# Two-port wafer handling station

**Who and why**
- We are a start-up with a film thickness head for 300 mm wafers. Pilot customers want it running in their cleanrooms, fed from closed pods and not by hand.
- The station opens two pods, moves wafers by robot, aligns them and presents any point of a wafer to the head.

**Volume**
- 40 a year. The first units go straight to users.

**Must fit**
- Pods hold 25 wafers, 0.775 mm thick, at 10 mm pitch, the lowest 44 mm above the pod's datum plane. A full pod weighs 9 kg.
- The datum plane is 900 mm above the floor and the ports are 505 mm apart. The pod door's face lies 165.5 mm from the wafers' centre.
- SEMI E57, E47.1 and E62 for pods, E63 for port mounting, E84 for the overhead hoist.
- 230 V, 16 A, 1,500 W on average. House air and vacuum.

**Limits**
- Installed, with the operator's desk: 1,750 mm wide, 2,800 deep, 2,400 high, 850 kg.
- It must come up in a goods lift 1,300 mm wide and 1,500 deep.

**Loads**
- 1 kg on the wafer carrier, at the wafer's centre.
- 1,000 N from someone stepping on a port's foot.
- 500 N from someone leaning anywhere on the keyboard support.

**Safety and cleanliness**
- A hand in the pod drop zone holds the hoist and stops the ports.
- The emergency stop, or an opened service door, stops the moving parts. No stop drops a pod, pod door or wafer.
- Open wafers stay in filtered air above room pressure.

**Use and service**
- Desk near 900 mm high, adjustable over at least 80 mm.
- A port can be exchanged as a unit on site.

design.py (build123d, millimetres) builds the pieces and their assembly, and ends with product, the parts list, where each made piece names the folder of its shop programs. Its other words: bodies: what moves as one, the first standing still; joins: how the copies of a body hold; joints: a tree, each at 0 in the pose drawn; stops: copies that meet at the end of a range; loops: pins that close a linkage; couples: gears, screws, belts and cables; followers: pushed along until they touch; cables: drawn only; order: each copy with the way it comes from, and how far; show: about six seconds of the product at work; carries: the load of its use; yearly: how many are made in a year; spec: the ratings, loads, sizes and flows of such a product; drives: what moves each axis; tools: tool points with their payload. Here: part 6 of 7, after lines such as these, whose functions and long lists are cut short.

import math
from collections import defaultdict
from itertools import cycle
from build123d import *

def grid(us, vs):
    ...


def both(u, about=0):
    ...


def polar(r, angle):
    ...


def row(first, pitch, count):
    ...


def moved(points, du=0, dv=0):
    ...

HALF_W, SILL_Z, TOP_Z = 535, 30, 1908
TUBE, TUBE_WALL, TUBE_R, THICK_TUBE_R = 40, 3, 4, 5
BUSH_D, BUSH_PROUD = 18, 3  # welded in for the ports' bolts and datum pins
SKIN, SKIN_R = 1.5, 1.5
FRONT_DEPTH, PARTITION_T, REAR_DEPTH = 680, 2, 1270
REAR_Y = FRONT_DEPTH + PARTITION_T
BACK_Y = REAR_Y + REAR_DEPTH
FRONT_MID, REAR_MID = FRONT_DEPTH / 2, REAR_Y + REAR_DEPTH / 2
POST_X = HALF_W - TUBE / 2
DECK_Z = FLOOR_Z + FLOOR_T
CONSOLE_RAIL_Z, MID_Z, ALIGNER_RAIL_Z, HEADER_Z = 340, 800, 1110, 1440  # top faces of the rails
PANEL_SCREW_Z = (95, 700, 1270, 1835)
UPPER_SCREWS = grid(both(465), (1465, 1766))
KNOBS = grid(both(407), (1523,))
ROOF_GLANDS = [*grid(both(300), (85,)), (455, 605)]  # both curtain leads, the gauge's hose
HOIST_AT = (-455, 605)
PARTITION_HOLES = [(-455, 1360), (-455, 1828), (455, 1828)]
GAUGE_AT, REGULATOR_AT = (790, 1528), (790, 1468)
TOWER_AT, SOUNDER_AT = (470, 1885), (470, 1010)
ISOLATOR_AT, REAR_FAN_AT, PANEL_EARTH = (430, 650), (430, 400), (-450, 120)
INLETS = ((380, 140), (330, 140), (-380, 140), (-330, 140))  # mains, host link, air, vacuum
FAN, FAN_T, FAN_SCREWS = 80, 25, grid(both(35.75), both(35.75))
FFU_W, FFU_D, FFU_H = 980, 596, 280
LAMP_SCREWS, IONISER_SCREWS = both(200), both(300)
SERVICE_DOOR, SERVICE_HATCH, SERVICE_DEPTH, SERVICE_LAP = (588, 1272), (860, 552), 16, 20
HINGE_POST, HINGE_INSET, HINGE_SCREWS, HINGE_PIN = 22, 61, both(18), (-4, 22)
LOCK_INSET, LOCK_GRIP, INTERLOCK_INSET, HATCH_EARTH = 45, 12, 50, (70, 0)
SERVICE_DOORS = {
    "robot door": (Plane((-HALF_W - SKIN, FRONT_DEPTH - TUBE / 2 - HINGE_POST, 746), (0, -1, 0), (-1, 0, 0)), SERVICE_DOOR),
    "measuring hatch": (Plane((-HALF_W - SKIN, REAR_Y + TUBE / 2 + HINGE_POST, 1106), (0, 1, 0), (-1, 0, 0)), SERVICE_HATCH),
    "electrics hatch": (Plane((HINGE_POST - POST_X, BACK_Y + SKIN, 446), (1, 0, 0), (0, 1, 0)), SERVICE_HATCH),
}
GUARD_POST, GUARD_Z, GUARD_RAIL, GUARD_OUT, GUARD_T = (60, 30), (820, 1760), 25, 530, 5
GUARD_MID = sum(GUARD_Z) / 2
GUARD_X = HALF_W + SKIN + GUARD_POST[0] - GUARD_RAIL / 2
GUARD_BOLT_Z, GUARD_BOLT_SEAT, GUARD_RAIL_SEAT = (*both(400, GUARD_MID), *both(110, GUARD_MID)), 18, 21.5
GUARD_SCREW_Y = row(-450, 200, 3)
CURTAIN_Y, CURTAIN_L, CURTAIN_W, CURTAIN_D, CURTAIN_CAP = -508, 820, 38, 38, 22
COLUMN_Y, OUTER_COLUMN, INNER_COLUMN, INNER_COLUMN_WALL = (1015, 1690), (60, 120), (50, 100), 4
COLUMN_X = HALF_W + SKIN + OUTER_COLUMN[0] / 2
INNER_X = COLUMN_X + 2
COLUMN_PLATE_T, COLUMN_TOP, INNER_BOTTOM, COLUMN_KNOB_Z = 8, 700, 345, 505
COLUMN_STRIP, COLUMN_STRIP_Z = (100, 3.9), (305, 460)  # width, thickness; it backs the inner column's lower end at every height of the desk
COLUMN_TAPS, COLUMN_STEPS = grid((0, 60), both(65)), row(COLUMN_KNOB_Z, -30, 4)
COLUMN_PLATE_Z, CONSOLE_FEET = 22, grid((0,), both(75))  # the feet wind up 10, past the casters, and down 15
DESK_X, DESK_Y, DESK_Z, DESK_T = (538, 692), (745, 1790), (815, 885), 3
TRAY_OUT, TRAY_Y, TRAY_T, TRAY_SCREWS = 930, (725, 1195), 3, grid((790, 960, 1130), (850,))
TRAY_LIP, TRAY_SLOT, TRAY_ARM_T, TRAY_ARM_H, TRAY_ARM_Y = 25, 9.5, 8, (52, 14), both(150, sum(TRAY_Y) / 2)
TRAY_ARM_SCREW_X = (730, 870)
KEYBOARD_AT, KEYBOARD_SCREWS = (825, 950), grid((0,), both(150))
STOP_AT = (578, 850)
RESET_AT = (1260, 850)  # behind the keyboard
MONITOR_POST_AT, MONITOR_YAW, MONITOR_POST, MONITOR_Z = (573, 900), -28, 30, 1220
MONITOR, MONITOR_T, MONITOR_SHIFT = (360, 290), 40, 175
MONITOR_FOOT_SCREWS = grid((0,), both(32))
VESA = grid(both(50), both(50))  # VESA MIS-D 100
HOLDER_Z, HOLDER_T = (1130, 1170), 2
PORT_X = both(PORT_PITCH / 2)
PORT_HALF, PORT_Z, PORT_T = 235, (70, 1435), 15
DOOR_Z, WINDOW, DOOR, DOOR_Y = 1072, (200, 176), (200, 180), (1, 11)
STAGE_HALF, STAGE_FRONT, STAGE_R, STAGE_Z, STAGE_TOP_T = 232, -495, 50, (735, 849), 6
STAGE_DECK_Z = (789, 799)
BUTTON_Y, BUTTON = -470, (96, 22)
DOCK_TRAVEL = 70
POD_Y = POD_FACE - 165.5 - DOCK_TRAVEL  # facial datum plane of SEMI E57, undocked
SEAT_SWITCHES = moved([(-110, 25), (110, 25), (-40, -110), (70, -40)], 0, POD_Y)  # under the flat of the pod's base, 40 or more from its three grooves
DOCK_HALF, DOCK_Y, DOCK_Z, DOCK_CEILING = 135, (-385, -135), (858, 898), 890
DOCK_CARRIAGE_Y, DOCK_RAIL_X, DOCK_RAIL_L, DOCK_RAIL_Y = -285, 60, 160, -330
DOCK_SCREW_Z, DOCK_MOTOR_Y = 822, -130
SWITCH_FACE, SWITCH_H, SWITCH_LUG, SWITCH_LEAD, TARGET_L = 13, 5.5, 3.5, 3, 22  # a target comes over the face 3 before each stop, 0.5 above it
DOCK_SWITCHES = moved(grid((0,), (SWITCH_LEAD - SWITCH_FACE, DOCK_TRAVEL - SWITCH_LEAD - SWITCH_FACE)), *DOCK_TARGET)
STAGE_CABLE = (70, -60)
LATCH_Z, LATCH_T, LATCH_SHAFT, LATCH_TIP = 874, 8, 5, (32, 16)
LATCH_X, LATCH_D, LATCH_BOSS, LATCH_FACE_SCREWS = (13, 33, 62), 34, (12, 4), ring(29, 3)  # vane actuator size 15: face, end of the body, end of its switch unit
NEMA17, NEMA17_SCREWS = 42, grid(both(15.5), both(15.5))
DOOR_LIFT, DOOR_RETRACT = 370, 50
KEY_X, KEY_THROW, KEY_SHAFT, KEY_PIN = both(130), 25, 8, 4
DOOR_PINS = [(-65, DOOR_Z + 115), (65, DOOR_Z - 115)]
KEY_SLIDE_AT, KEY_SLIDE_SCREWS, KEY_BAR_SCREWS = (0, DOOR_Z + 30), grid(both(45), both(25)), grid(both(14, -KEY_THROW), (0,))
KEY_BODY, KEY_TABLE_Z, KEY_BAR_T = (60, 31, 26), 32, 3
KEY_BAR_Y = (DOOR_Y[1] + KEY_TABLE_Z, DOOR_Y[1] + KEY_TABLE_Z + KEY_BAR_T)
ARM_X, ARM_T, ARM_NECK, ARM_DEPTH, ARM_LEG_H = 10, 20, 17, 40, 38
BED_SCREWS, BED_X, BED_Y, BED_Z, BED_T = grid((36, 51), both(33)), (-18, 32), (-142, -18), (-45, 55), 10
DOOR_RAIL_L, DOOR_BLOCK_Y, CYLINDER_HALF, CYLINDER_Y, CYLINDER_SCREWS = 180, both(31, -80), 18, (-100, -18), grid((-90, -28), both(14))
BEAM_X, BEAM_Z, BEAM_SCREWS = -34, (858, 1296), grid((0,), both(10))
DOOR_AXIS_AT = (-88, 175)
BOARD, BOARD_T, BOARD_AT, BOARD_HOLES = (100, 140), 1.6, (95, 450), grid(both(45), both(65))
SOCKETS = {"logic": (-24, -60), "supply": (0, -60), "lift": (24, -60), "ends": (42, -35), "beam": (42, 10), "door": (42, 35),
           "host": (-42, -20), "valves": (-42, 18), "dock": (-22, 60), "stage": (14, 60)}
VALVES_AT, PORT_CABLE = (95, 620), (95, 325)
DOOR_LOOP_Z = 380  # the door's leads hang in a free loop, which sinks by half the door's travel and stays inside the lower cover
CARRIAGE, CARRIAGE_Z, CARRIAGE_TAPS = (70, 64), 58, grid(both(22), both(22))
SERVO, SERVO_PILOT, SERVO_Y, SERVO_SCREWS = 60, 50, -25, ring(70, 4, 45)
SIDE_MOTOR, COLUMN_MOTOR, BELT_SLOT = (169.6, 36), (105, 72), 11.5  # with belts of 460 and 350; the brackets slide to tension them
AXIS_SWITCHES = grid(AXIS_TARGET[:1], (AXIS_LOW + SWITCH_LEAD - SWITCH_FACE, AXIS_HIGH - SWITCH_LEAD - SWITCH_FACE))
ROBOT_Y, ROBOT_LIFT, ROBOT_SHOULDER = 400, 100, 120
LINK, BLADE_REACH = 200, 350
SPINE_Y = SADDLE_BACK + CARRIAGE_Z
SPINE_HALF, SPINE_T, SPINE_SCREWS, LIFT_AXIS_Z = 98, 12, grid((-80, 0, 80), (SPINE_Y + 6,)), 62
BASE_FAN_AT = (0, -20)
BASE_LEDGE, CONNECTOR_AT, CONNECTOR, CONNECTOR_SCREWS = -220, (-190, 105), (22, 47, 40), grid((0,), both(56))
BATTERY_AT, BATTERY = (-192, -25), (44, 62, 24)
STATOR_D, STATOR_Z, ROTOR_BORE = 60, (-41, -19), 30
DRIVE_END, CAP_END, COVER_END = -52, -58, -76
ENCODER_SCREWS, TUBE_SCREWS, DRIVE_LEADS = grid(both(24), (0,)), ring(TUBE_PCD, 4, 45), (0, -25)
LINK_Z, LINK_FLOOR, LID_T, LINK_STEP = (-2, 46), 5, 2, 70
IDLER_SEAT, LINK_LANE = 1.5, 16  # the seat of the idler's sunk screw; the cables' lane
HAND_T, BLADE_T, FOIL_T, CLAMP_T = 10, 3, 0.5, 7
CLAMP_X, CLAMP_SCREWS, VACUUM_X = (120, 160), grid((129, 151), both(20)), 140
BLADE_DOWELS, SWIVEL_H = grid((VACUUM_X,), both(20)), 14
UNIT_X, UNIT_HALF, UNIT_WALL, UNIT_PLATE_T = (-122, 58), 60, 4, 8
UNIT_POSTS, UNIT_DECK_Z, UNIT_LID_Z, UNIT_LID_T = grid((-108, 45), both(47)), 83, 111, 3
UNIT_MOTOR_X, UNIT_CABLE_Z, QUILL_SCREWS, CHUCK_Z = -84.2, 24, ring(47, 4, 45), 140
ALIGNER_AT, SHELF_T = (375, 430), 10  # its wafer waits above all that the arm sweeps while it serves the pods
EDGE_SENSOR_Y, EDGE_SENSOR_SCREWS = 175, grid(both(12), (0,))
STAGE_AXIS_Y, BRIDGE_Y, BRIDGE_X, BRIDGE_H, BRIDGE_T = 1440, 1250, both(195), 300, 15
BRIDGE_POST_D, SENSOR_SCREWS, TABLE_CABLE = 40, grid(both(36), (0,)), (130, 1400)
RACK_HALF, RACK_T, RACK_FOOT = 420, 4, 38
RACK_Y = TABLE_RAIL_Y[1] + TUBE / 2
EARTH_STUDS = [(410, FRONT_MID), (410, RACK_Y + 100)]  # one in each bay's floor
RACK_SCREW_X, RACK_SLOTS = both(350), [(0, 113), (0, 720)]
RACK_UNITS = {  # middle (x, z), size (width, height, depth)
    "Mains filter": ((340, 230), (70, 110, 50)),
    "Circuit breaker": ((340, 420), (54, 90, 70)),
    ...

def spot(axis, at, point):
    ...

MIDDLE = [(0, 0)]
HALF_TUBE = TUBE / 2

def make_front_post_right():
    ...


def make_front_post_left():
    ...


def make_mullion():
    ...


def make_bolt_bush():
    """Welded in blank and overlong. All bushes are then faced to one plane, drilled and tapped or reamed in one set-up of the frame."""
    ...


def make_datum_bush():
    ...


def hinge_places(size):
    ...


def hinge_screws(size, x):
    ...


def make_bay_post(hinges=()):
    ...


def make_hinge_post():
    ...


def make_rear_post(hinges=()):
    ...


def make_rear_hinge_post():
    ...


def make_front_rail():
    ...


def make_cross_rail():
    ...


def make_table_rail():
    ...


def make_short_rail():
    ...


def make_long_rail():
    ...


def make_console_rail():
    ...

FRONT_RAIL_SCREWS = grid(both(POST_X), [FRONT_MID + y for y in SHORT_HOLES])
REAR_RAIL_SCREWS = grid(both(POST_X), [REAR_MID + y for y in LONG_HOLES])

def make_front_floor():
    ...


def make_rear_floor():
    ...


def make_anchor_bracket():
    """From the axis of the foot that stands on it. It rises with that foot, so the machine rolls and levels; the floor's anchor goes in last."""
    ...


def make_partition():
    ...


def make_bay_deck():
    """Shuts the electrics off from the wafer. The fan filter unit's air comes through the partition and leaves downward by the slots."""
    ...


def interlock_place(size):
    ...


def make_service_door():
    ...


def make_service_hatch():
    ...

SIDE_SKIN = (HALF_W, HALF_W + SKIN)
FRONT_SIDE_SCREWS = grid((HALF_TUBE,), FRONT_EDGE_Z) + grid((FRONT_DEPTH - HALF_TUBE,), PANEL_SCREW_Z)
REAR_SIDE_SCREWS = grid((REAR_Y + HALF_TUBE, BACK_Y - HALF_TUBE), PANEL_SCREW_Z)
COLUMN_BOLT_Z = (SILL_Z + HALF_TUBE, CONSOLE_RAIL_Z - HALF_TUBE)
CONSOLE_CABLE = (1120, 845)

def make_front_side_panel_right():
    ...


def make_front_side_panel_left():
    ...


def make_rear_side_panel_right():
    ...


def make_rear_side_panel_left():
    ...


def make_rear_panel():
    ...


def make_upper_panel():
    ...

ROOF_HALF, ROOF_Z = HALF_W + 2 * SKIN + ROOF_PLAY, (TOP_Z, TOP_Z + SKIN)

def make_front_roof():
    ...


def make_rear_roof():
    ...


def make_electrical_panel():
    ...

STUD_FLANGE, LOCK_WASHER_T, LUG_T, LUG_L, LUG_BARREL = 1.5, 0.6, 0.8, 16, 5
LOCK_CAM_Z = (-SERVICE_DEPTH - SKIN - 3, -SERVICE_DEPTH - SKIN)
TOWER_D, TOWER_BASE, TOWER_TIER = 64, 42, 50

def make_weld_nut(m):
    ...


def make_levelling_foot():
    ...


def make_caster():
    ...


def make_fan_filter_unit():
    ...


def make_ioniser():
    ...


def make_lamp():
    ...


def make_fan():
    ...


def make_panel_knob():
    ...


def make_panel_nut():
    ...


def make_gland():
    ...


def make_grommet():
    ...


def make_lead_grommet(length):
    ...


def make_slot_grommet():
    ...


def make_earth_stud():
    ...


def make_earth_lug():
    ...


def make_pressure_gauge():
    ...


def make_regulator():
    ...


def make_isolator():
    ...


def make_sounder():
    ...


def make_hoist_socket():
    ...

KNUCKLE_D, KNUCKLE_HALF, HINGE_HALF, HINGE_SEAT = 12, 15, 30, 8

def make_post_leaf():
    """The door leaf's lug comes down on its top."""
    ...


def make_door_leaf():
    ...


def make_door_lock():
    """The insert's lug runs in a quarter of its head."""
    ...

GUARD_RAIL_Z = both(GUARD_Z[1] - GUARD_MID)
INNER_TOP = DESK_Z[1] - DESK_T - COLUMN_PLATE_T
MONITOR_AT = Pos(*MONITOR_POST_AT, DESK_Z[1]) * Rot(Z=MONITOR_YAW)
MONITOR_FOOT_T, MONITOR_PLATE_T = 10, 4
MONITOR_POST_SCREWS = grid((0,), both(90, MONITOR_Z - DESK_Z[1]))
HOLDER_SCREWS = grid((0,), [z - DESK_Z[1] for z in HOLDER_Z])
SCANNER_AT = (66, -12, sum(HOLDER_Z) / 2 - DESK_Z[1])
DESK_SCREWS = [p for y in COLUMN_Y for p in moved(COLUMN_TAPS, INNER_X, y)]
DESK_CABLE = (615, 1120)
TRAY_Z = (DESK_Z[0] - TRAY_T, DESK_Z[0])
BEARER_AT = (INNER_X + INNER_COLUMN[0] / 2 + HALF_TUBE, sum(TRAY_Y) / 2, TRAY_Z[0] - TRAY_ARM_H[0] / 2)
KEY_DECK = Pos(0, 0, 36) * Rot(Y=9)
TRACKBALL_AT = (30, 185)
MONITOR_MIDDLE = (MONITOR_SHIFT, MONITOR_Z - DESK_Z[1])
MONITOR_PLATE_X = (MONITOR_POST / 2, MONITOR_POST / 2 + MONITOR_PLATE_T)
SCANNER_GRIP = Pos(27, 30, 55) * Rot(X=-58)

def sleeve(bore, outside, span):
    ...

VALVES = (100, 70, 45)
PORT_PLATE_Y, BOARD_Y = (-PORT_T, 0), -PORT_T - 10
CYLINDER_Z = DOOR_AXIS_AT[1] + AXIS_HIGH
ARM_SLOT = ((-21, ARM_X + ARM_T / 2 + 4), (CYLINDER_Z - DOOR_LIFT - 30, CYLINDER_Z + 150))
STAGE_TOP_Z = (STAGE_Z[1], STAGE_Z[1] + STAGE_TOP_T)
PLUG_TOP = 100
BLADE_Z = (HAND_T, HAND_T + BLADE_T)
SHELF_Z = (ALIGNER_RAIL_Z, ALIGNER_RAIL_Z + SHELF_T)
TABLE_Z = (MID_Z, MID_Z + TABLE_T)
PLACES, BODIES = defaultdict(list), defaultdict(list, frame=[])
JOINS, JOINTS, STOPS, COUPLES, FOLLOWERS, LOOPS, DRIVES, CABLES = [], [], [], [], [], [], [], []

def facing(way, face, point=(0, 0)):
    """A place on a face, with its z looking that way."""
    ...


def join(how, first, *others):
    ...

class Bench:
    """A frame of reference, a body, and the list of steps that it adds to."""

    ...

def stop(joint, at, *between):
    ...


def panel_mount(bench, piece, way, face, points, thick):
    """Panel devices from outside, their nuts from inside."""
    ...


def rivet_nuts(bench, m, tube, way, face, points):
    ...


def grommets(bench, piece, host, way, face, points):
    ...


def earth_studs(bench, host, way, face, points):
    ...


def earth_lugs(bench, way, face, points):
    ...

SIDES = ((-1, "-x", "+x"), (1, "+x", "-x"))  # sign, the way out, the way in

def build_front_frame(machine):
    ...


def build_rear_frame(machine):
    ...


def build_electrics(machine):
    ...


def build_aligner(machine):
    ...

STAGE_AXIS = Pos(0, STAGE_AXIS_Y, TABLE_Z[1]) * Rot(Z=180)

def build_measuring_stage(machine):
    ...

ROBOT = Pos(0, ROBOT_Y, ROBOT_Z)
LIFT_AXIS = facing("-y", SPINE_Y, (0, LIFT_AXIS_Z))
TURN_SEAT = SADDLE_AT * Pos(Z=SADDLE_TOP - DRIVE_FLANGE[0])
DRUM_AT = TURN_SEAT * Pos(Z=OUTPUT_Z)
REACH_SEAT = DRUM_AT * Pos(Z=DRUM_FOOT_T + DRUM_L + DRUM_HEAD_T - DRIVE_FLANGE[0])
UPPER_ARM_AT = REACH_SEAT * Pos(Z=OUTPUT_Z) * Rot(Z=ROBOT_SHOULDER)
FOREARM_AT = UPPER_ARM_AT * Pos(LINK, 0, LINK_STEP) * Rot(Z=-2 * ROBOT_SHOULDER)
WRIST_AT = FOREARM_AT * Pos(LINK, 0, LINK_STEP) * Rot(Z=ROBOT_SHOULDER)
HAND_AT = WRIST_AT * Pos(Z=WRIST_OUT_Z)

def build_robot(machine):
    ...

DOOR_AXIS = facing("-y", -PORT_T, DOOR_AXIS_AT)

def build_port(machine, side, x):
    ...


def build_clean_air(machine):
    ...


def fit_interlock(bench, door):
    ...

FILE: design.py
def build_service_door(machine, name, piece, earthed=False):
    """Built aside, hooked behind the skin by its cam and screwed to the post."""
    (plane, size), lock_body, inside = SERVICE_DOORS[name], f"{name} lock", SERVICE_DEPTH - SKIN
    wall = machine.on(plane.location)
    door = wall.aside(name, body=name)
    shell = door.put(piece)
    if earthed:
        earth_studs(door, shell, "-z", inside, [HATCH_EARTH])
        earth_lugs(door, "-z", inside, [HATCH_EARTH])
    leaves = [door.step([door.copy("Door leaf", Pos(0, y)), door.copy("Post leaf", Pos(0, y), "frame")], "+z") for y in hinge_places(size)]
    door.screws("Button", 5, 8, "-z", inside, hinge_screws(size, HINGE_POST))
    door.stand("Interlock tag", "-z", inside, [interlock_place(size)])
    door.screws("Button", 5, 8, "+z", SERVICE_DEPTH, [interlock_place(size)])
    lock = door.on(Pos(size[0] - LOCK_INSET, 0, SERVICE_DEPTH))
    insert = lock.on(body=lock_body)
    pair = lock.step([lock.copy("Door lock"), insert.copy("Lock insert")], "+z")
    lock.stand("Panel nut", "-z", -SKIN, MIDDLE)
    insert.put("Lock cam", way="-z")
    insert.screws("Button", 5, 10, "-z", LOCK_CAM_Z[0], MIDDLE)
    wall.fit(door, "-x", LOCK_GRIP + 1)
    wall.then(("+z", 60))
    wall.screws("Cap", 5, 25, "+z", HINGE_SEAT, hinge_screws(size, -HINGE_POST))
    wall.joint(name, "hinge", "frame", name, (HINGE_PIN[0], 0, HINGE_PIN[1]), "-y", (0, 90), after={lock_body: 90}, holds_by="hand")
    lock.joint(lock_body, "hinge", name, lock_body, (0, 0, 0), "+z", (0, 90), holds_by=pair)
    stop(name, 90, *leaves[0])
    stop(lock_body, 0, *pair)
    stop(lock_body, 90, *pair)


def build_skin(machine):
    for piece, door in (("Front side panel left", "robot door"), ("Rear side panel left", "measuring hatch")):
        side = machine.aside(f"wall of the {door}")
        side.put(piece)
        fit_interlock(side, door)
        machine.fit(side, "-x")
    machine.put("Front side panel right", way="+x")
    side = machine.aside("gauge panel")
    side.put("Rear side panel right")
    for piece, at in (("Pressure gauge", GAUGE_AT), ("Regulator", REGULATOR_AT), ("Gland", CONSOLE_CABLE)):
        panel_mount(side, piece, "+x", SIDE_SKIN[1], [at], SKIN)
    machine.fit(side, "+x")
    for s, way, _ in SIDES:
        machine.skin_screws(way, s * SIDE_SKIN[1], FRONT_SIDE_SCREWS + REAR_SIDE_SCREWS)
    rear = machine.aside("rear wall")
    earth_studs(rear, rear.put("Rear panel"), "-y", BACK_Y, [PANEL_EARTH])
    earth_lugs(rear, "-y", BACK_Y, [PANEL_EARTH])
    fit_interlock(rear, "electrics hatch")
    panel_mount(rear, "Isolator", "+y", BACK_Y + SKIN, [ISOLATOR_AT], SKIN)
    panel_mount(rear, "Gland", "+y", BACK_Y + SKIN, INLETS, SKIN)
    rear.stand("Fan", "-y", BACK_Y, [REAR_FAN_AT])
    rear.screws("Button", 4, 10, "+y", BACK_Y + SKIN, moved(FAN_SCREWS, *REAR_FAN_AT))
    machine.fit(rear, "+y")
    machine.skin_screws("+y", BACK_Y + SKIN, grid(both(POST_X), PANEL_SCREW_Z))
    build_service_door(machine, "robot door", "Service door")
    build_service_door(machine, "measuring hatch", "Service hatch")
    build_service_door(machine, "electrics hatch", "Service hatch", earthed=True)
    upper = machine.aside("upper wall")
    upper.put("Upper panel")
    upper.stand("Panel knob", "-y", -2 * SKIN, KNOBS)
    upper.screws("Button", 5, 8, "+y", -SKIN, KNOBS)
    machine.fit(upper, "-y")
    machine.skin_screws("-y", -2 * SKIN, UPPER_SCREWS)
    roof = machine.aside("front top")
    roof.put("Front roof")
    panel_mount(roof, "Gland", "+z", ROOF_Z[1], ROOF_GLANDS, SKIN)
    panel_mount(roof, "Hoist socket", "+z", ROOF_Z[1], [HOIST_AT], SKIN)
    machine.fit(roof, "+z")
    roof = machine.aside("rear top")
    roof.put("Rear roof")
    panel_mount(roof, "Sounder", "+z", ROOF_Z[1], [SOUNDER_AT], SKIN)
    tower = roof.on(Pos(*TOWER_AT, ROOF_Z[1]))
    tiers = [tower.copy(f"Tower {name}", Pos(Z=z)) for name, z in zip(("green", "amber", "red", "cap"), row(TOWER_BASE, TOWER_TIER, 4))]
    tower.step([tower.copy("Tower base"), *tiers], "+z")
    tower.stand("Panel nut", "-z", -SKIN, MIDDLE)
    machine.fit(roof, "+z")
    machine.skin_screws("+z", ROOF_Z[1], FRONT_RAIL_SCREWS + REAR_RAIL_SCREWS)


def build_guard(machine, side, turn, top_rail):
    """The left guard's frame is the right one turned over. Both bars stand upright, cable end at the top, so that beam 1 faces beam 1."""
    place = Pos(Z=GUARD_MID) * Rot(Y=turn)
    guard, outside = machine.aside(f"{side} guard", place), GUARD_X + GUARD_RAIL / 2
    guard.put("Guard post", Pos(SIDE_SKIN[1] + GUARD_POST[0] / 2, GUARD_POST[1] / 2))
    guard.step([guard.copy(piece, Pos(GUARD_X, 0, z)) for piece, z in zip((top_rail, "Guard rail"), GUARD_RAIL_Z)], "-y")
    guard.screws("Cap", 8, 40, "+y", GUARD_RAIL_SEAT, grid((GUARD_X,), GUARD_RAIL_Z))
    bar, rail = guard.on(Pos(GUARD_X, CURTAIN_Y) * Rot(X=turn)), GUARD_RAIL_Z[1] + GUARD_RAIL / 2
    caps = [bar.copy("Curtain cap", facing(way, z)) for way, z in zip(("-z", "+z"), both(CURTAIN_L / 2))]
    guard.step([bar.copy("Curtain bar"), bar.copy("Curtain window"), *caps], "-y")
    bar.put("Curtain bracket", Pos(Z=rail))
    bar.screws("Cap", 5, 35, "+z", rail + SKIN, MIDDLE)
    bar.screws("Cap", 5, 35, "-z", -rail, MIDDLE)
    wall = machine.on(place)
    wall.fit(guard, "+x")
    wall.screws("Cap", 8, 40, "+x", SIDE_SKIN[1] + GUARD_BOLT_SEAT, grid((GUARD_POST[1] / 2,), [z - GUARD_MID for z in GUARD_BOLT_Z]))
    wall.put("Guard", Pos(outside), "+x")
    wall.screws("Button", 5, 16, "+x", outside + GUARD_T, grid(GUARD_SCREW_Y, GUARD_RAIL_Z))


def build_console(machine):
    for k, y in enumerate(COLUMN_Y):
        leg = machine.aside(f"console leg {k + 1}", Pos(COLUMN_X, y))
        outer = leg.put("Outer column")
        sole = leg.on(Pos(5, 0, COLUMN_PLATE_Z))
        join("weld", outer, sole.put("Column plate", way="-z"))
        sole.put_each("Console foot", [Pos(*p, -COLUMN_PLATE_Z) for p in CONSOLE_FEET], "-z")
        sole.stand("Nut M8", "+z", COLUMN_PLATE_T, CONSOLE_FEET)
        machine.fit(leg, "+x")
        inside, (low, high) = SIDE_SKIN[1] + TUBE_WALL, COLUMN_BOLT_Z
        machine.put("Column strip", Pos(inside, y), travel=COLUMN_TOP - COLUMN_STRIP_Z[0] + 1)
        machine.screws("Cap", 6, 20, "+x", inside, [(y, low)])
        machine.screws("Cap", 6, 25, "+x", inside + COLUMN_STRIP[1], [(y, high)])
        join("press", outer, machine.put("Column glide", Pos(COLUMN_X, y, COLUMN_TOP)))
        slider = machine.aside(f"console slider {k + 1}", Pos(INNER_X, y))
        inner = slider.put("Inner column")
        join("weld", inner, slider.put("Desk plate", Pos(Z=INNER_TOP)))
        if TRAY_Y[0] < y < TRAY_Y[1]:
            bracket = slider.on(Pos(-INNER_X, -y))
            bearer = bracket.put("Tray bearer", Pos(*BEARER_AT), "+x")
            join("weld", bearer, inner, *[bracket.put("Tray arm", Pos(0, at), way) for at, way in zip(TRAY_ARM_Y, ("-y", "+y"))])
        rivet_nuts(slider, 8, inner, "+x", INNER_COLUMN[0] / 2, grid((0,), COLUMN_STEPS))
        machine.fit(slider, "+z")
        machine.stand("Column knob", "+x", COLUMN_X + OUTER_COLUMN[0] / 2, [(y, COLUMN_KNOB_Z)])
    desk = machine.aside("desk")
    grommets(desk, "Grommet", desk.put("Desk"), "+z", DESK_Z[1], [DESK_CABLE])
    end = desk.on(facing("-y", DESK_Y[0], STOP_AT))
    end.step([end.copy("Stop shroud"), end.copy("Stop button")], "+z")
    end.stand("Panel nut", "-z", -DESK_T, MIDDLE, 13)
    panel_mount(desk, "Reset button", "+x", DESK_X[1], [RESET_AT], DESK_T)
    desk.put("Keyboard tray", way="+x")
    desk.screws("Button", 5, 12, "+x", DESK_X[1] + TRAY_T, TRAY_SCREWS)
    desk.stand("Nut M5", "-x", DESK_X[1] - DESK_T, TRAY_SCREWS, 9)
    machine.fit(desk, "+z")
    machine.screws("Button", 5, 10, "+z", DESK_Z[1], DESK_SCREWS)
    machine.screws("Sunk", 3, 10, "+z", TRAY_Z[1], grid(TRAY_ARM_SCREW_X, TRAY_ARM_Y))
    keys = machine.on(Pos(*KEYBOARD_AT, TRAY_Z[1]))
    keys.step([keys.copy("Keyboard"), keys.copy("Trackball", KEY_DECK * Pos(*TRACKBALL_AT))], "+z")
    keys.screws("Button", 4, 10, "-z", -TRAY_T, KEYBOARD_SCREWS)
    stand = machine.aside("monitor stand", MONITOR_AT)
    join("weld", stand.put("Monitor foot"), stand.put("Monitor post"))
    stand.put("Monitor plate", way="+x")
    stand.screws("Button", 5, 10, "+x", MONITOR_PLATE_X[1], MONITOR_POST_SCREWS)
    back = Pos(MONITOR_PLATE_X[1], *MONITOR_MIDDLE)
    stand.step([stand.copy("Monitor", back), stand.copy("Screen", back)], "+x")
    stand.screws("Button", 4, 12, "-x", MONITOR_PLATE_X[0], moved(VESA, *MONITOR_MIDDLE))
    side = -MONITOR_POST / 2
    stand.put("Scanner holder", way="-y")
    stand.screws("Button", 5, 8, "-y", side - HOLDER_T, HOLDER_SCREWS)
    scanner = stand.on(Pos(SCANNER_AT[0], side - 38, SCANNER_AT[2]))
    scanner.step([scanner.copy("Scanner"), scanner.copy("Scanner window"), scanner.copy("Scanner boot", SCANNER_GRIP)], "+x")
    scanner.screws("Button", 4, 10, "-x", -HOLDER_T, grid(both(15), (0,)))
    machine.fit(stand, "+z")
    machine.on(MONITOR_AT).screws("Button", 5, 20, "+z", MONITOR_FOOT_T, MONITOR_FOOT_SCREWS)


MACHINE = Bench()
build_front_frame(MACHINE)
build_rear_frame(MACHINE)
build_electrics(MACHINE)
build_measuring_stage(MACHINE)
build_aligner(MACHINE)
build_robot(MACHINE)
build_clean_air(MACHINE)
build_skin(MACHINE)
build_port(MACHINE, "left", PORT_X[0])
build_port(MACHINE, "right", PORT_X[1])
build_guard(MACHINE, "left", 180, "Guard rail dark")
build_guard(MACHINE, "right", 0, "Guard rail")
build_console(MACHINE)


# ======================================================================================
# Cables and air lines, each from corner to corner
# ======================================================================================
BEND = 4  # bend radius in cable diameters
POWER, SIGNAL, AIR, VACUUM, EARTH = "black rubber", "grey plastic", "blue plastic", "white plastic", "green plastic"
RUN_Z, UPPER_RUN_Z, LOOM_Y = 102, RACK_SLOTS[1][1], RACK_Y + 185
LANES = cycle(row(LOOM_Y, 8, 16))


def on_copy(name):
    piece, number = name.rsplit("-", 1)
    return Bench(PLACES[piece][int(number) - 1], next(body for body, names in BODIES.items() if name in names))


def cable(d, finish, *runs, radius=None):
    corners = [corner for run in runs for corner in run]
    legs = [b - a for (_, a), (_, b) in zip(corners, corners[1:])]
    wanted = [0] + [(radius or BEND * d) * math.tan(math.radians(a.get_angle(b)) / 2) for a, b in zip(legs, legs[1:])] + [0]
    shares = [min(1, (leg.length - 0.5) / max(a + b, 0.1)) for leg, a, b in zip(legs, wanted, wanted[1:])]
    through = []
    for k, leg in enumerate(legs):
        way = leg.normalized()
        for end, sign in ((k, 1), (k + 1, -1)):
            body, corner = corners[end]
            cut = wanted[end] * min(shares[max(end - 1, 0):end + 1])
            through.append([body, [round(v, 2) for v in corner + way * sign * cut], [round(v, 4) for v in way]])
    CABLES.append({"d": d, "finish": finish, "through": through})


def terminal(unit, row_side, shift, lane):
    """From a unit's upper (1) or lower (-1) terminal row out to a lane of the loom."""
    (x, z), (_, h, d) = RACK_UNITS[unit]
    at = (x + shift, z + row_side * (h / 2 - 12))
    return MACHINE.via(spot("y", RACK_Y + RACK_T + d + 4, at), spot("y", lane, at))


def wire_units(d, first, second):
    lane = next(LANES)
    cable(d, POWER, terminal(*first, lane), terminal(*second, lane)[::-1])


def from_rack(unit, row_side, shift, x, z=RUN_Z):
    """From a terminal to where the cable leaves the loom; one that goes above the bay's deck rises through a slot at its side."""
    lane = next(LANES)
    return terminal(unit, row_side, shift, lane) + MACHINE.via(*[(x, lane, MID_Z - 70)] * (z > MID_Z), (x, lane, z))


def coil(bench, radii, heights, turns, start):
    """Corners of a helix or spiral round a joint's axis, which takes up the joint's twist."""
    count = round(8 * abs(turns))
    between = lambda ends, k: ends[0] + (ends[1] - ends[0]) * k / count
    return bench.via(*[(*polar(between(radii, k), start + 360 * turns * k / count), between(heights, k)) for k in range(count + 1)])


def to_front_bay(unit, row_side, shift, x, side_x):
    """Through the panel's lower slot and the partition's duct, then aside; the outer cables turn first."""
    y = FRONT_DEPTH - 90 + abs(x) * 0.6
    return from_rack(unit, row_side, shift, x) + MACHINE.via((x, y, RUN_Z), (side_x, y, RUN_Z))

def wire_supplies():
    mains, host, air, vacuum = INLETS
    for d, finish, (x, z), unit in ((6, SIGNAL, host, ("Computer", -1, 100)), (6, VACUUM, vacuum, ("Air panel", 1, -70))):
        cable(d, finish, from_rack(*unit, x, z), MACHINE.via((x, BACK_Y + 24, z)))
    (x, z), (y, knob_z), lane, neck = air, REGULATOR_AT, BACK_Y - 90, SIDE_SKIN[1] - 12
    cable(6, AIR, MACHINE.via((x, BACK_Y + 24, z), (x, lane + 40, z), (x, lane, z - 20), (466, lane, z - 20), (466, lane, knob_z - 5), (466, y, knob_z - 5), (neck, y, knob_z - 5)))
    cable(6, AIR, from_rack("Air panel", 1, -85, 474, knob_z + 5), MACHINE.via((474, y, knob_z + 5), (neck, y, knob_z + 5)))
    (x, z), inside = ISOLATOR_AT, BACK_Y + SKIN - 12
    cable(9, POWER, MACHINE.via(spot("y", BACK_Y + 24, mains), spot("y", inside - 45, mains), (x + 5, inside - 45, z), (x + 5, inside, z)))
    cable(9, POWER, from_rack("Mains filter", -1, 15, x - 5, z), MACHINE.via((x - 5, inside, z)))
    wire_units(8, ("Mains filter", 1, 0), ("Circuit breaker", -1, 0))
    wire_units(8, ("Circuit breaker", 1, 0), ("Contactor", -1, 0))
    wire_units(8, ("Circuit breaker", 1, 7), ("Logic supply", -1, 20))
    wire_units(8, ("Contactor", 1, 14), ("Drive supply", -1, 20))
    wire_units(8, ("Contactor", 1, 0), ("Motor supply", -1, 20))
    wire_units(8, ("Drive supply", 1, -20), ("Robot drives", 1, 70))
    wire_units(10, ("Motor supply", 1, -20), ("Motor contactor", -1, -8))
    wire_units(10, ("Motor contactor", 1, 0), ("Motor fuses", -1, 0))
    wire_units(7, ("Motor fuses", 1, 14), ("Stage drives", 1, 70))
    wire_units(8, ("Motor fuses", 1, -7), ("Port contactor", -1, 0))
    wire_units(7, ("Logic supply", 1, 0), ("Logic fuses", -1, 30))
    wire_units(6, ("Logic fuses", 1, -30), ("Computer", -1, 85))
    for k, unit in enumerate(("Safety relay", "Curtain relay", "Robot drives", "Stage drives")):
        wire_units(4, ("Logic fuses", 1, 12 * k - 12), (unit, -1, 10))
    wire_units(4, ("Safety relay", 1, 10), ("Contactor", -1, -14))
    wire_units(4, ("Safety relay", -1, -10), ("Robot drives", 1, 50))
    wire_units(4, ("Safety relay", -1, 0), ("Motor contactor", -1, 12))
    wire_units(4, ("Safety relay", -1, 5), ("Stage drives", 1, 50))
    wire_units(4, ("Safety relay", -1, -14), ("Curtain relay", 1, 5))
    wire_units(4, ("Curtain relay", 1, 10), ("Port contactor", -1, 14))
    wire_units(4, ("Safety relay", -1, -5), ("Computer", 1, 10))
    wire_units(4, ("Curtain relay", -1, -10), ("Computer", 1, 0))
    wire_units(5, ("Computer", -1, 70), ("Robot drives", 1, -70))
    wire_units(5, ("Computer", 1, 100), ("Stage drives", 1, -70))
    wire_units(5, ("Computer", -1, -60), ("Air panel", 1, -20))
    ((x, front_y), (_, rear_y)), z = EARTH_STUDS, DECK_Z + STUD_FLANGE + LOCK_WASHER_T + LUG_BARREL / 2 + 0.2
    cable(4, EARTH, from_rack("Circuit breaker", 1, 14, x, z), MACHINE.via((x, rear_y + 10, z)))
    cable(4, EARTH, to_front_bay("Circuit breaker", -1, 14, 109, x), MACHINE.via((x, front_y + 110, RUN_Z), (x, front_y + 50, z), (x, front_y + 10, z)))
    barrel = LUG_BARREL / 2 + 0.2
    for lug, shift, slack in (("Earth lug-3", 7, 0), ("Earth lug-4", -7, 110)):
        end = on_copy(lug).via((0, 70, barrel + 40), (0, 45, barrel), (0, 10, barrel))
        x, _, z = end[0][1]
        cable(4, EARTH, from_rack("Circuit breaker", -1, shift, x, z - slack), end)
    x, z = REAR_FAN_AT
    cable(3, POWER, from_rack("Computer", 1, -100, x - 30, z + 38), MACHINE.via((x - 30, BACK_Y - FAN_T, z + 38)))


def wire_cabinet():
    (left, low), (_, high), (right, _) = PARTITION_HOLES
    cable(7, POWER, from_rack("Circuit breaker", 1, -14, right, high + 3), MACHINE.via((right, FRONT_MID, high + 3), (right, FRONT_MID, HEADER_Z + FFU_H)))
    for shift, (x, y) in ((80, TOWER_AT), (60, SOUNDER_AT)):
        z = high + shift / 2
        cable(5, SIGNAL, from_rack("Computer", 1, shift, x, z), MACHINE.via((x, y, z), (x, y, ROOF_Z[1] - 12)))
    for shift, y, end in ((-5, TUBE + 25, IONISER_SCREWS[0] + 15), (5, FRONT_DEPTH - TUBE - 12, LAMP_SCREWS[0] + 15)):
        x, z = left + shift, HEADER_Z - HALF_TUBE
        cable(4, POWER, from_rack("Computer", 1, shift - 70, x, low), MACHINE.via((x, y, low), (x, y, z), (end, y, z)))

    _, (x, y), (tube_x, tube_y) = ROOF_GLANDS
    inner, under = GUARD_X - GUARD_RAIL / 2 - 3, GUARD_Z[1] - GUARD_RAIL / 2 - 3
    cap_y, cap_z = CURTAIN_Y + CURTAIN_D / 2 + 1, GUARD_MID + CURTAIN_L / 2 + 8
    along_rail = lambda s: [(s * GUARD_X, cap_y, cap_z), (s * GUARD_X, cap_y + 30, cap_z), (s * inner, cap_y + 60, under)]
    arch = [(-inner, -12, under), (12 - HALF_W, -12, TOP_Z + 60), (-x - 90, y - 20, TOP_Z + 215), (-x, y, TOP_Z + 170), (-x, y, ROOF_Z[1] + 26)]
    cable(5, POWER, MACHINE.via(*along_rail(-1), *arch, (-x, y, high), (left, y + 60, high)), from_rack("Curtain relay", 1, -12, left, high)[::-1], radius=90)
    arch, level = [(inner, -12, under), (inner, -12, under + 42), (ROOF_HALF + 5, 45, under + 42), (ROOF_HALF + 8, 150, TOP_Z + 16), (x + 90, y, TOP_Z + 16), (x, y, TOP_Z + 55)], high - 4
    cable(5, POWER, MACHINE.via(*along_rail(1), *arch, (x, y, level), (right - 20, y + 60, level), (right - 20, FRONT_MID + 100, level), (right, FRONT_DEPTH - 40, level)),
          from_rack("Curtain relay", -1, 0, right, level)[::-1])
    cable(4, SIGNAL, from_rack("Curtain relay", 1, 0, left + 5, high + 3), MACHINE.via((left + 5, HOIST_AT[1] + 40, high + 3), (*HOIST_AT, high + 30), (*HOIST_AT, ROOF_Z[1] - 12)))
    front, side, rear = [on_copy(f"Interlock-{k + 1}").via((0, 0, -60), (0, 0, -12)) for k in range(3)]
    x, y, _ = front[0][1]
    cable(4, SIGNAL, to_front_bay("Safety relay", 1, -15, -108, -400), MACHINE.via((-400, y + 60, RUN_Z)), front)
    for end, shift, x in ((side, -10, -472), (rear, -5, rear[0][1].X)):
        cable(4, SIGNAL, from_rack("Safety relay", 1, shift, x, end[0][1].Z), end)
    outside = SIDE_SKIN[1] + 12
    cable(12, "#d8303a plastic", MACHINE.via((tube_x, tube_y, HEADER_Z + FFU_H), (tube_x, tube_y, TOP_Z + 62), (outside, REAR_Y, TOP_Z + 62), (outside, REAR_Y, GAUGE_AT[1]),
                                             (outside, GAUGE_AT[0] - 27, GAUGE_AT[1])), radius=36)


def wire_console():
    (y, z), (hole_x, _), (stop_x, stop_z) = CONSOLE_CABLE, DESK_CABLE, STOP_AT
    wall = lambda unit, shift, dy: from_rack(unit, 1, shift, 450, z + 2 * dy) + MACHINE.via((450, y + dy, z))
    cable(4, SIGNAL, wall("Safety relay", 0, -3.5), MACHINE.via((hole_x, y - 3.5, z), (hole_x, DESK_Y[0] + 90, stop_z), (stop_x, DESK_Y[0] + 50, stop_z), (stop_x, DESK_Y[0] + 12, stop_z)))
    cable(3, SIGNAL, wall("Safety relay", 5, 0), MACHINE.via((hole_x + 20, y, z), (hole_x + 20, *RESET_AT), (DESK_X[1] - 12, *RESET_AT)))
    monitor, low = on_copy("Monitor-1"), 35 - MONITOR[1] / 2
    socket = lambda along: monitor.via((7, along, low - 90), (7, along, low))
    cable(6, POWER, wall("Computer", 40, 2.5), MACHINE.via((hole_x, y + 2.5, z), (hole_x, y + 2.5, DESK_Z[1] + 40)), socket(60))
    cable(3, POWER, on_copy("Keyboard-1").via((-118, 100, 40), (-127.5, 100, 40), (-127.5, 100, 100)), socket(20), radius=9)
    side = MONITOR[0] / 2
    cable(3, SIGNAL, on_copy("Scanner boot-1").via((0, 0, 290), (0, 0, 350)), monitor.via((7, side + 15, MONITOR[1] / 2 + 15), (7, side + 15, 0), (7, side - 45, 0)), radius=25)


def switch_leads(axis, k, y):
    """From limit switch k along the plate, past the fixed support to y."""
    (x, at), lane = AXIS_SWITCHES[k], -34 - 4 * k
    return axis.via((x, at - 6, 2), (x, at - 16, 2), (lane, at - 30, 2), (lane, y, 2))


def wire_spindle_unit(name, motor_run, vacuum_run):
    unit, hole_z = on_copy(name), UNIT_CABLE_Z
    plug_x, outside = UNIT_MOTOR_X - NEMA17 / 2 - 3.5, UNIT_X[0] - 22
    cable(4, POWER, motor_run(unit, outside, 3, hole_z), unit.via((outside, 3, hole_z), (plug_x, 3, hole_z), (plug_x, 3, UNIT_DECK_Z - 39)))
    cable(4, VACUUM, vacuum_run(unit, outside, -3, hole_z), unit.via((outside, -3, hole_z), (-40, -3, hole_z), (-5.5, 0, hole_z)))


def wire_aligner():
    (x, y), riser = ALIGNER_AT, FRONT_DEPTH - 28

    def rising(source, slot_x, at_x, z):
        start = to_front_bay(*source, slot_x, at_x)
        return start + MACHINE.via((at_x, riser, RUN_Z + 80), (at_x, riser, z))

    def up_the_wall(source, slot_x, wall_x):
        def run(unit, outside, dy, z):
            level = SHELF_Z[1] + z + 4 * dy + 16
            return rising(source, slot_x, wall_x, level) + MACHINE.via((x - outside, y + 160, level))
        return run

    wire_spindle_unit("Unit base-2", up_the_wall(("Stage drives", -1, -70), 44, 480), up_the_wall(("Air panel", -1, 0), 52, 470))
    cable(5, SIGNAL, rising(("Computer", -1, 0), 60, x, SHELF_Z[1] + 30), MACHINE.via((x, y + EDGE_SENSOR_Y + 20, SHELF_Z[1] + 30)))


def wire_measuring_stage():
    (x, y), top = TABLE_CABLE, TABLE_Z[1]

    def through_table(source, dx, dy, z):
        return from_rack(*source, x + dx - 40, UPPER_RUN_Z + dy / 2) + MACHINE.via((x + dx - 40, y + 60, UPPER_RUN_Z + dy / 2), (x + dx, y + dy, UPPER_RUN_Z + dy / 2), (x + dx, y + dy, z))

    def rolling_loop(source, dx):
        def run(unit, outside, dy, z):
            level = top + CARRIAGE_Z + z + dy
            return through_table(source, dx, -10, level) + MACHINE.via((x + dx, 960, level), (90, 960, level)) + unit.via((outside, 90, z + dy))
        return run

    wire_spindle_unit("Unit base-1", rolling_loop(("Stage drives", 1, -40), 6), rolling_loop(("Air panel", 1, 60), -6))
    cable(7, POWER, through_table(("Stage drives", 1, 0), -10, 2, top + 150), on_copy("Axis motor-1").via((SERVO / 2 + 84, 0, -96), (42, 0, -96)))
    head = on_copy("Sensor head-1")
    cable(5, SIGNAL, through_table(("Computer", 1, 20), 12, 0, top + BRIDGE_H + BRIDGE_T + 180), head.via((0, 0, 180), (0, 0, 130)))
    for k in range(2):
        dx, back = 5 * k - 2, -30 - 5 * k
        cable(2.5, SIGNAL, through_table(("Stage drives", 1, 20 + 10 * k), dx, 12, top + 2), MACHINE.via((x + dx, STAGE_AXIS_Y - back, top + 2)), switch_leads(Bench(STAGE_AXIS), k, back)[::-1])


def wire_robot():
    column, axis = Bench(ROBOT), Bench(ROBOT * LIFT_AXIS)
    turn_drive, reach_drive, drum = Bench(ROBOT * TURN_SEAT, "lift"), Bench(ROBOT * REACH_SEAT, "turn"), Bench(ROBOT * DRUM_AT, "turn")
    upper, fore, wrist, hand = [Bench(ROBOT * at, body) for at, body in ((UPPER_ARM_AT, "upper arm"), (FOREARM_AT, "forearm"), (WRIST_AT, "wrist housing"), (HAND_AT, "hand"))]
    loop_x, loop_z, below, (socket_x, socket_y) = (-132, -82), 440, COVER_END - 40, CONNECTOR_AT

    for k, (d, finish, source) in enumerate(((12, POWER, ("Robot drives", -1, -50)), (9, SIGNAL, ("Robot drives", -1, 40)), (6, VACUUM, ("Air panel", -1, 40)))):
        x, z = socket_x + 12 * k - 12, PLUG_TOP + 70
        start = to_front_bay(*source, -20 - 14 * k, x)
        cable(d, finish, start, column.via((x, start[-1][1].Y - ROBOT_Y, z), (x, socket_y, z), (x, socket_y, PLUG_TOP)))
    x, y = BATTERY_AT[0], BATTERY_AT[1] + BATTERY[1] / 2 - 12
    cable(3, POWER, column.via((x, y, BATTERY[2] + 4), (x, y, 55), (x + 14, y + 30, 55), (x + 14, y + 45, 30), (x + 14, socket_y - CONNECTOR[1], 30)))

    def from_socket(y, z):
        return column.via((socket_x + CONNECTOR[0], y, z))

    def lift_loop(k, y, end):
        entry = (115 - 8 * k, 14 + 9 * (k % 2))
        return (from_socket(*entry) + column.via((-112, *entry), (-112, y, 30), (loop_x[0], y, 80), (loop_x[0], y, loop_z), (loop_x[1], y, loop_z))
                + turn_drive.via((loop_x[1], y, below), (*end, below)))

    def up_the_drum(at, start):
        return drum.via((*at, 55)) + coil(drum, (28, 28), (85, 185), 2.5, start)

    def along_link(link, lane, y, z):
        """Inside the belt's loop, on the side away from the idler, and down to the notch in the post's foot."""
        return link.via((65, lane + y, z), (115, lane + y, LINK_FLOOR + 2.5), (140, lane + y, LINK_FLOOR + 2.5), (168, y, LINK_FLOOR + 2.5), (LINK, y, LINK_FLOOR + 2.5))

    cable(5, POWER, lift_loop(0, DRIVE_LEADS[1], DRIVE_LEADS), turn_drive.via((*DRIVE_LEADS, STATOR_Z[0])))
    cable(5, POWER, lift_loop(1, 6, (0, 3)), up_the_drum((0, 3), 90), reach_drive.via((*DRIVE_LEADS, below), (*DRIVE_LEADS, STATOR_Z[0])))
    for k, x, y, finish, angle, level in ((2, -2.3, -3, POWER, 210, 43.5), (3, 2.3, -11, VACUUM, 330, 39)):
        side, top = math.copysign(2.2, x), LINK_Z[1] - 2.5
        start = (lift_loop(k, y, (x, -3.3)) + up_the_drum((x, -3.3), angle) + upper.via((0, side, -160), (0, side, top)) + along_link(upper, -LINK_LANE, side, top)
                 + fore.via((0, side, level)) + coil(fore, (18, 30), (level, level), -1.5, 270) + along_link(fore, LINK_LANE, side, level))
        if finish == POWER:
            cable(4, finish, start, fore.via((LINK, side, LINK_STEP + 13)), coil(wrist, (16, 24), (13, 13), -1, 200), wrist.via((-20, 8, 18)))
        else:
            cable(4, finish, start, fore.via((LINK, side, LINK_STEP + 4)), wrist.via((0, 0, 19)), hand.via((0, 0, HAND_T - 2)))
    top = BLADE_Z[1] + CLAMP_T
    cable(4, VACUUM, hand.via((0, 0, HAND_T + SWIVEL_H - 6), (0, 0, top + 28), (VACUUM_X, 0, top + 28), (VACUUM_X, 0, top + 3)))
    plug = on_copy("Lift motor-1").via((90, 0, -116), (42, 0, -116))
    cable(7, POWER, from_socket(100, 33), column.via((-50, 100, 33), (-50, 40, 33), (20, 12, 33), (92, 12, 33), (COLUMN_MOTOR[0] + 15, -34, 33)), plug)
    fan_x, fan_y = BASE_FAN_AT
    cable(3, POWER, from_socket(95, 5), column.via((fan_x - 60, 95, 5), (fan_x - 60, fan_y, 5), (fan_x - FAN / 2, fan_y, 5)))
    for k in range(2):
        z = 14 + 6 * k
        cable(2.5, SIGNAL, from_socket(SPINE_Y - 5, z), column.via((-105, SPINE_Y - 5, z)), switch_leads(axis, k, z - LIFT_AXIS_Z)[::-1])


def wire_port(side, number, x):
    port = Bench(Pos(x, -BUSH_PROUD))
    door, dock, carried = [port.on(body=f"{side} {name}") for name in ("door", "dock", "door lift")]
    (board_x, board_z), (hole_x, hole_z), (stage_x, stage_y), deck = BOARD_AT, PORT_CABLE, STAGE_CABLE, STAGE_DECK_Z[1]

    def socket(name, y):
        u, v = SOCKETS[name]
        return port.via((board_x + u, BOARD_Y - BOARD_T, board_z + v), (board_x + u, y, board_z + v))

    def valve(k, row_side, y):
        at = (VALVES_AT[0] - 36 + 12 * k, VALVES_AT[1] + row_side * (VALVES[1] / 2 - 12))
        return port.via(spot("y", -PORT_T - VALVES[2] - 4, at), spot("y", y, at))

    def from_cabinet(source, k, y):
        s, dx, riser = math.copysign(1, x), 7 * k - 10.5, 120 - 10 * k
        lane = s * (250 + 10 * k)
        return (to_front_bay(*source, s * (68 + 8 * k), lane) + MACHINE.via((lane, riser, RUN_Z))
                + port.via((hole_x + dx, riser, RUN_Z + 60), (hole_x + dx, riser, hole_z), (hole_x + dx, y, hole_z)))

    cable(7, POWER, from_cabinet(("Port contactor", 1, 14 * number - 21), 0, -62), socket("supply", -62)[::-1])
    cable(5, SIGNAL, from_cabinet(("Computer", -1, 10 + 15 * number), 1, -72), socket("host", -72)[::-1])
    cable(6, AIR, from_cabinet(("Air panel", -1, 50 + 15 * number), 2, -100), valve(6, -1, -100)[::-1])
    cable(5, POWER, from_cabinet(("Logic fuses", -1, 12 * number - 40), 3, -82), socket("logic", -82)[::-1])
    level = ARM_SLOT[1][1] - 9
    cable(3, SIGNAL, socket("beam", -95), port.via((150, -95, 690), (120, -85, level), (-15, -40, level), (-15, 4, level), (BEAM_X, 4, level + 30), (BEAM_X, 4, BEAM_Z[0] - 18)))
    cable(6, POWER, socket("lift", -125), on_copy(f"Axis motor-{number + 1}").via((74, 0, -96), (42, 0, -96)))
    cable(4, SIGNAL, socket("valves", -88), valve(5, -1, -88)[::-1])
    for k in range(2):
        lane, low = 145 + 4 * k, 100 - 4 * k
        cable(2.5, SIGNAL, socket("ends", -48 - 4 * k), port.via((lane, -48 - 4 * k, hole_z + 20), (lane, -PORT_T - 2, hole_z - 20), (lane, -PORT_T - 2, low)),
              switch_leads(port.on(DOOR_AXIS), k, low - DOOR_AXIS_AT[1])[::-1])

    def door_loop(source, k, moving, z):
        y = BED_Y[0] - 6 - 5 * k
        start = source(y)
        return start + port.via((start[-1][1].X - x, y, DOOR_LOOP_Z), (-28, y, DOOR_LOOP_Z)) + moving.via((-28, y, z))

    def up_the_arm(source, k, z):
        """Over the bed beside its blocks, through the slot, and up beside the arm."""
        level, lane = CYLINDER_Z + BED_Z[1] + 7 + 5 * k, 36 - 4.4 * k
        start = door_loop(source, k + 3, door, level)
        return start + door.via((-12, start[-1][1].Y + 20, level), (-12, lane, level), (-12, lane, z))

    from_valve = lambda k, row_side: lambda y: valve(k, row_side, y)
    from_board = lambda y: socket("door", y)
    for k, (d, finish, source) in enumerate(((4, AIR, from_valve(4, -1)), (4, AIR, from_valve(2, 1)), (3, SIGNAL, from_board))):
        z = CYLINDER_Z + 10 * k - 10
        cable(d, finish, door_loop(source, k, carried, z), carried.via((ARM_X, BED_Y[0] - 6 - 5 * k, z), (ARM_X, CYLINDER_Y[0], z)))
    (upper_x, upper_z), (lower_x, lower_z), behind_bar, fitting = *DOOR_PINS, KEY_BAR_Y[1] + 6, DOOR_Y[1] + 11
    top, ports_z = DOOR_Z + DOOR[1], KEY_SLIDE_AT[1] - KEY_BODY[1]
    cable(4, VACUUM, up_the_arm(from_valve(0, -1), 0, lower_z - 35), door.via((-12, behind_bar, lower_z), (lower_x, behind_bar, lower_z), (lower_x, fitting, lower_z)))
    for k, (d, finish, source) in enumerate(((4, AIR, from_valve(1, -1)), (4, AIR, from_valve(3, -1)), (3, SIGNAL, from_board)), 1):
        cable(d, finish, up_the_arm(source, k, 1015), door.via((12 * k - 48, 24, ports_z - 20), (12 * k - 48, 24, ports_z)))
    cable(4, SIGNAL, up_the_arm(from_board, 4, 1020), door.via((12, behind_bar, 1055), (12, behind_bar, 1140), (0, 25, top - 50), (0, 25, top)))
    cable(4, VACUUM, up_the_arm(from_valve(2, -1), 5, 1015), door.via((-50, behind_bar, 1050), (upper_x, behind_bar, 1130), (upper_x, behind_bar, upper_z), (upper_x, fitting, upper_z)))

    def to_stage(start, dx, dy, z):
        first = start[-1][1]
        return start + port.via((first.X - x, first.Y, 700), (stage_x + dx, stage_y + dy, 760), (stage_x + dx, stage_y + dy, z))

    plug_y = DOCK_MOTOR_Y + 34
    cable(4, POWER, to_stage(socket("dock", -80), -8, -8, DOCK_SCREW_Z), port.via((stage_x - 14, plug_y, DOCK_SCREW_Z), (NEMA17 / 2 + 7, plug_y, DOCK_SCREW_Z)))
    for k, (switch_x, y) in enumerate(DOCK_SWITCHES):
        lane, z = -45 + 4 * k, deck + 2
        cable(2.5, SIGNAL, to_stage(socket("stage", -110 - 4 * k), -10, 7 - 5 * k, z), port.via((lane, stage_y + 7 - 5 * k, z), (lane, y + 45, z), (switch_x, y + 29, z), (switch_x, y + SWITCH_FACE + 6, z)))
    cable(2.5, SIGNAL, to_stage(socket("stage", -118), 10, -8, deck + 2),
          port.via((stage_x + 12, -350, deck + 2), (0, -410, deck + 2), (0, BUTTON_Y, deck + 2), (0, BUTTON_Y, STAGE_TOP_Z[1])))
    behind, level, under = DOCK_CARRIAGE_Y + 35, STAGE_Z[1] - 5, DOCK_Z[0] + 14
    over_the_rail = lambda start, dx, slot_x, z=under: to_stage(start, dx, 6, level) + port.via((50 + dx, -150, level)) + dock.via((slot_x, behind + 45, level), (slot_x, behind, level), (slot_x, behind, z))
    for k, (finish, start) in enumerate(((SIGNAL, socket("stage", -126)), (AIR, valve(4, 1, -95)), (AIR, valve(5, 1, -99)))):
        lane, y, port_x, z = -17 + 4 * k, POD_Y + 60 - 4 * k, LATCH_X[1] + 5 - 10 * k, LATCH_Z
        cable(3, finish, over_the_rail(start, 4 + 4 * k, lane, z), dock.via((lane, y, z), (port_x, y, z), (port_x, POD_Y + LATCH_D / 2, z)))
    left, right, front, middle = [(*p, under + 5) for p in SEAT_SWITCHES]
    beside = lambda at, angle: (*moved([polar(4, angle)], *at[:2])[0], at[2])
    cable(4, SIGNAL, over_the_rail(socket("stage", -122), 0, -22), dock.via(beside(left, -50)))
    cable(3, SIGNAL, dock.via(beside(left, 45), *[(at, POD_Y + 75, under + 5) for at in both(60)], beside(right, 135)))
    cable(3, SIGNAL, dock.via(beside(right, -122), beside(middle, 58)))
    cable(3, SIGNAL, dock.via(beside(middle, -90), (middle[0], front[1], under + 5), beside(front, 0)))
    cable(3, SIGNAL, dock.via(beside(front, 180), (left[0], front[1], under + 5), beside(left, -90)))


wire_supplies()
wire_cabinet()
wire_console()
wire_aligner()
wire_measuring_stage()
wire_robot()
wire_port("left", 1, PORT_X[0])
wire_port("right", 2, PORT_X[1])


def arm_pose(x, y, heading):
    """Joint values that put the wrist at (x, y), behind the turn axis, with the blade pointing along heading."""
    turn = (math.degrees(math.atan2(ROBOT_Y - y, -x)) + 230) % 360 - 230
    shoulder = math.degrees(math.acos(-math.hypot(x, y - ROBOT_Y) / (2 * LINK)))
    return {"turn": round(turn, 1), "reach": round(shoulder - ROBOT_SHOULDER, 1), "wrist": round(heading - turn, 1)}


def radial(heading, distance):
    """Joint values that put the wafer's centre at that distance along heading."""
    return {"turn": heading, "reach": round(math.degrees(math.acos((distance - BLADE_REACH) / (2 * LINK))) - ROBOT_SHOULDER, 1), "wrist": 0}


def at_ports(**moves):
    return {f"{side} {name.replace('_', ' ')}": value for side in ("left", "right") for name, value in moves.items()}


ON_HAND = Bench(ROBOT * HAND_AT)
POD_WRIST_Y = POD_Y - BUSH_PROUD + DOCK_TRAVEL + BLADE_REACH
INTO_POD = [arm_pose(PORT_X[1], POD_WRIST_Y + 370 * k / 4, -90) for k in (4, 3, 2, 1, 0)]
TO_ALIGNER = round(math.degrees(math.atan2(ALIGNER_AT[1] - ROBOT_Y, ALIGNER_AT[0])), 1)
SHOW = [
    ({**at_ports(latch=90, dock=DOCK_TRAVEL), **radial(-90, 150)}, 0.7),
    (at_ports(keys=2 * KEY_THROW), 0.3),
    (at_ports(door=DOOR_RETRACT), 0.3),
    (at_ports(door_lift=-DOOR_LIFT), 0.8),
    ({**INTO_POD[0], "lift": 130}, 0.5),
    *[(pose, 0.2) for pose in INTO_POD[1:]],
    ({"lift": 136}, 0.2),
    *[(pose, 0.2) for pose in INTO_POD[-2::-1]],
    (radial(-90, 150), 0.4),
    ({**radial(TO_ALIGNER, 150), "lift": 248}, 0.6),
    (radial(TO_ALIGNER, math.dist(ALIGNER_AT, (0, ROBOT_Y))), 0.4),
    ({"aligner": 360, "measuring chuck": 360, "measuring slide": -260}, 0.8),
]


def copies(name, piece):
    return [place * piece for place in PLACES[name]]


if __name__ == "__main__":
    assembly = Compound(children=[
        *copies("Front post right", make_front_post_right()),  # Front post right
        *copies("Front post left", make_front_post_left()),  # Front post left
        *copies("Mullion", make_mullion()),  # Mullion
        *copies("Bay post", make_bay_post()),  # Bay post
        *copies("Hinge post", make_hinge_post()),  # Hinge post
        *copies("Rear post", make_rear_post()),  # Rear post
        *copies("Rear hinge post", make_rear_hinge_post()),  # Rear hinge post
        *copies("Front rail", make_front_rail()),  # Front rail
        *copies("Cross rail", make_cross_rail()),  # Cross rail
        *copies("Table rail", make_table_rail()),  # Table rail
        *copies("Short rail", make_short_rail()),  # Short rail
        *copies("Long rail", make_long_rail()),  # Long rail
        *copies("Console rail", make_console_rail()),  # Console rail
        *copies("Bolt bush", make_bolt_bush()),  # Bolt bush
        *copies("Datum bush", make_datum_bush()),  # Datum bush
        *copies("Front floor", make_front_floor()),  # Front floor
        *copies("Rear floor", make_rear_floor()),  # Rear floor
        *copies("Anchor bracket", make_anchor_bracket()),  # Anchor bracket
        *copies("Front side panel right", make_front_side_panel_right()),  # Front side panel right
        *copies("Front side panel left", make_front_side_panel_left()),  # Front side panel left
        *copies("Rear side panel right", make_rear_side_panel_right()),  # Rear side panel right
        *copies("Rear side panel left", make_rear_side_panel_left()),  # Rear side panel left
        *copies("Rear panel", make_rear_panel()),  # Rear panel
        *copies("Upper panel", make_upper_panel()),  # Upper panel
        *copies("Front roof", make_front_roof()),  # Front roof
        *copies("Rear roof", make_rear_roof()),  # Rear roof
        *copies("Service door", make_service_door()),  # Service door
        *copies("Service hatch", make_service_hatch()),  # Service hatch
        *copies("Partition", make_partition()),  # Partition
        *copies("Bay deck", make_bay_deck()),  # Bay deck
        *copies("Electrical panel", make_electrical_panel()),  # Electrical panel
        *copies("Levelling foot", make_levelling_foot()),  # Levelling foot
        *copies("Caster nut", make_weld_nut(12)),  # Caster nut
        *copies("Foot nut", make_weld_nut(16)),  # Foot nut
        *copies("Caster", make_caster()),  # Caster
        *copies("Fan filter unit", make_fan_filter_unit()),  # Fan filter unit
        *copies("Ioniser", make_ioniser()),  # Ioniser
        *copies("Lamp", make_lamp()),  # Lamp
        *copies("Fan", make_fan()),  # Fan
        *copies("Panel knob", make_panel_knob()),  # Panel knob
        *copies("Panel nut", make_panel_nut()),  # Panel nut
        *copies("Gland", make_gland()),  # Gland
        *copies("Grommet", make_grommet()),  # Grommet
        *copies("Lead grommet", make_lead_grommet(4)),  # Lead grommet
        *copies("Lead sleeve", make_lead_grommet(8)),  # Lead sleeve
        *copies("Cap sleeve", make_lead_grommet(12)),  # Cap sleeve
        *copies("Slot grommet", make_slot_grommet()),  # Slot grommet
        *copies("Earth stud", make_earth_stud()),  # Earth stud
        *copies("Earth lock washer", sleeve(5.3, 10, (0, LOCK_WASHER_T))),  # Earth lock washer
        *copies("Earth lug", make_earth_lug()),  # Earth lug
        *copies("Pressure gauge", make_pressure_gauge()),  # Pressure gauge
        *copies("Regulator", make_regulator()),  # Regulator
        *copies("Isolator", make_isolator()),  # Isolator
        *copies("Sounder", make_sounder()),  # Sounder
        *copies("Hoist socket", make_hoist_socket()),  # Hoist socket
        *copies("Post leaf", make_post_leaf()),  # Post leaf
        *copies("Door leaf", make_door_leaf()),  # Door leaf
        *copies("Door lock", make_door_lock()),  # Door lock
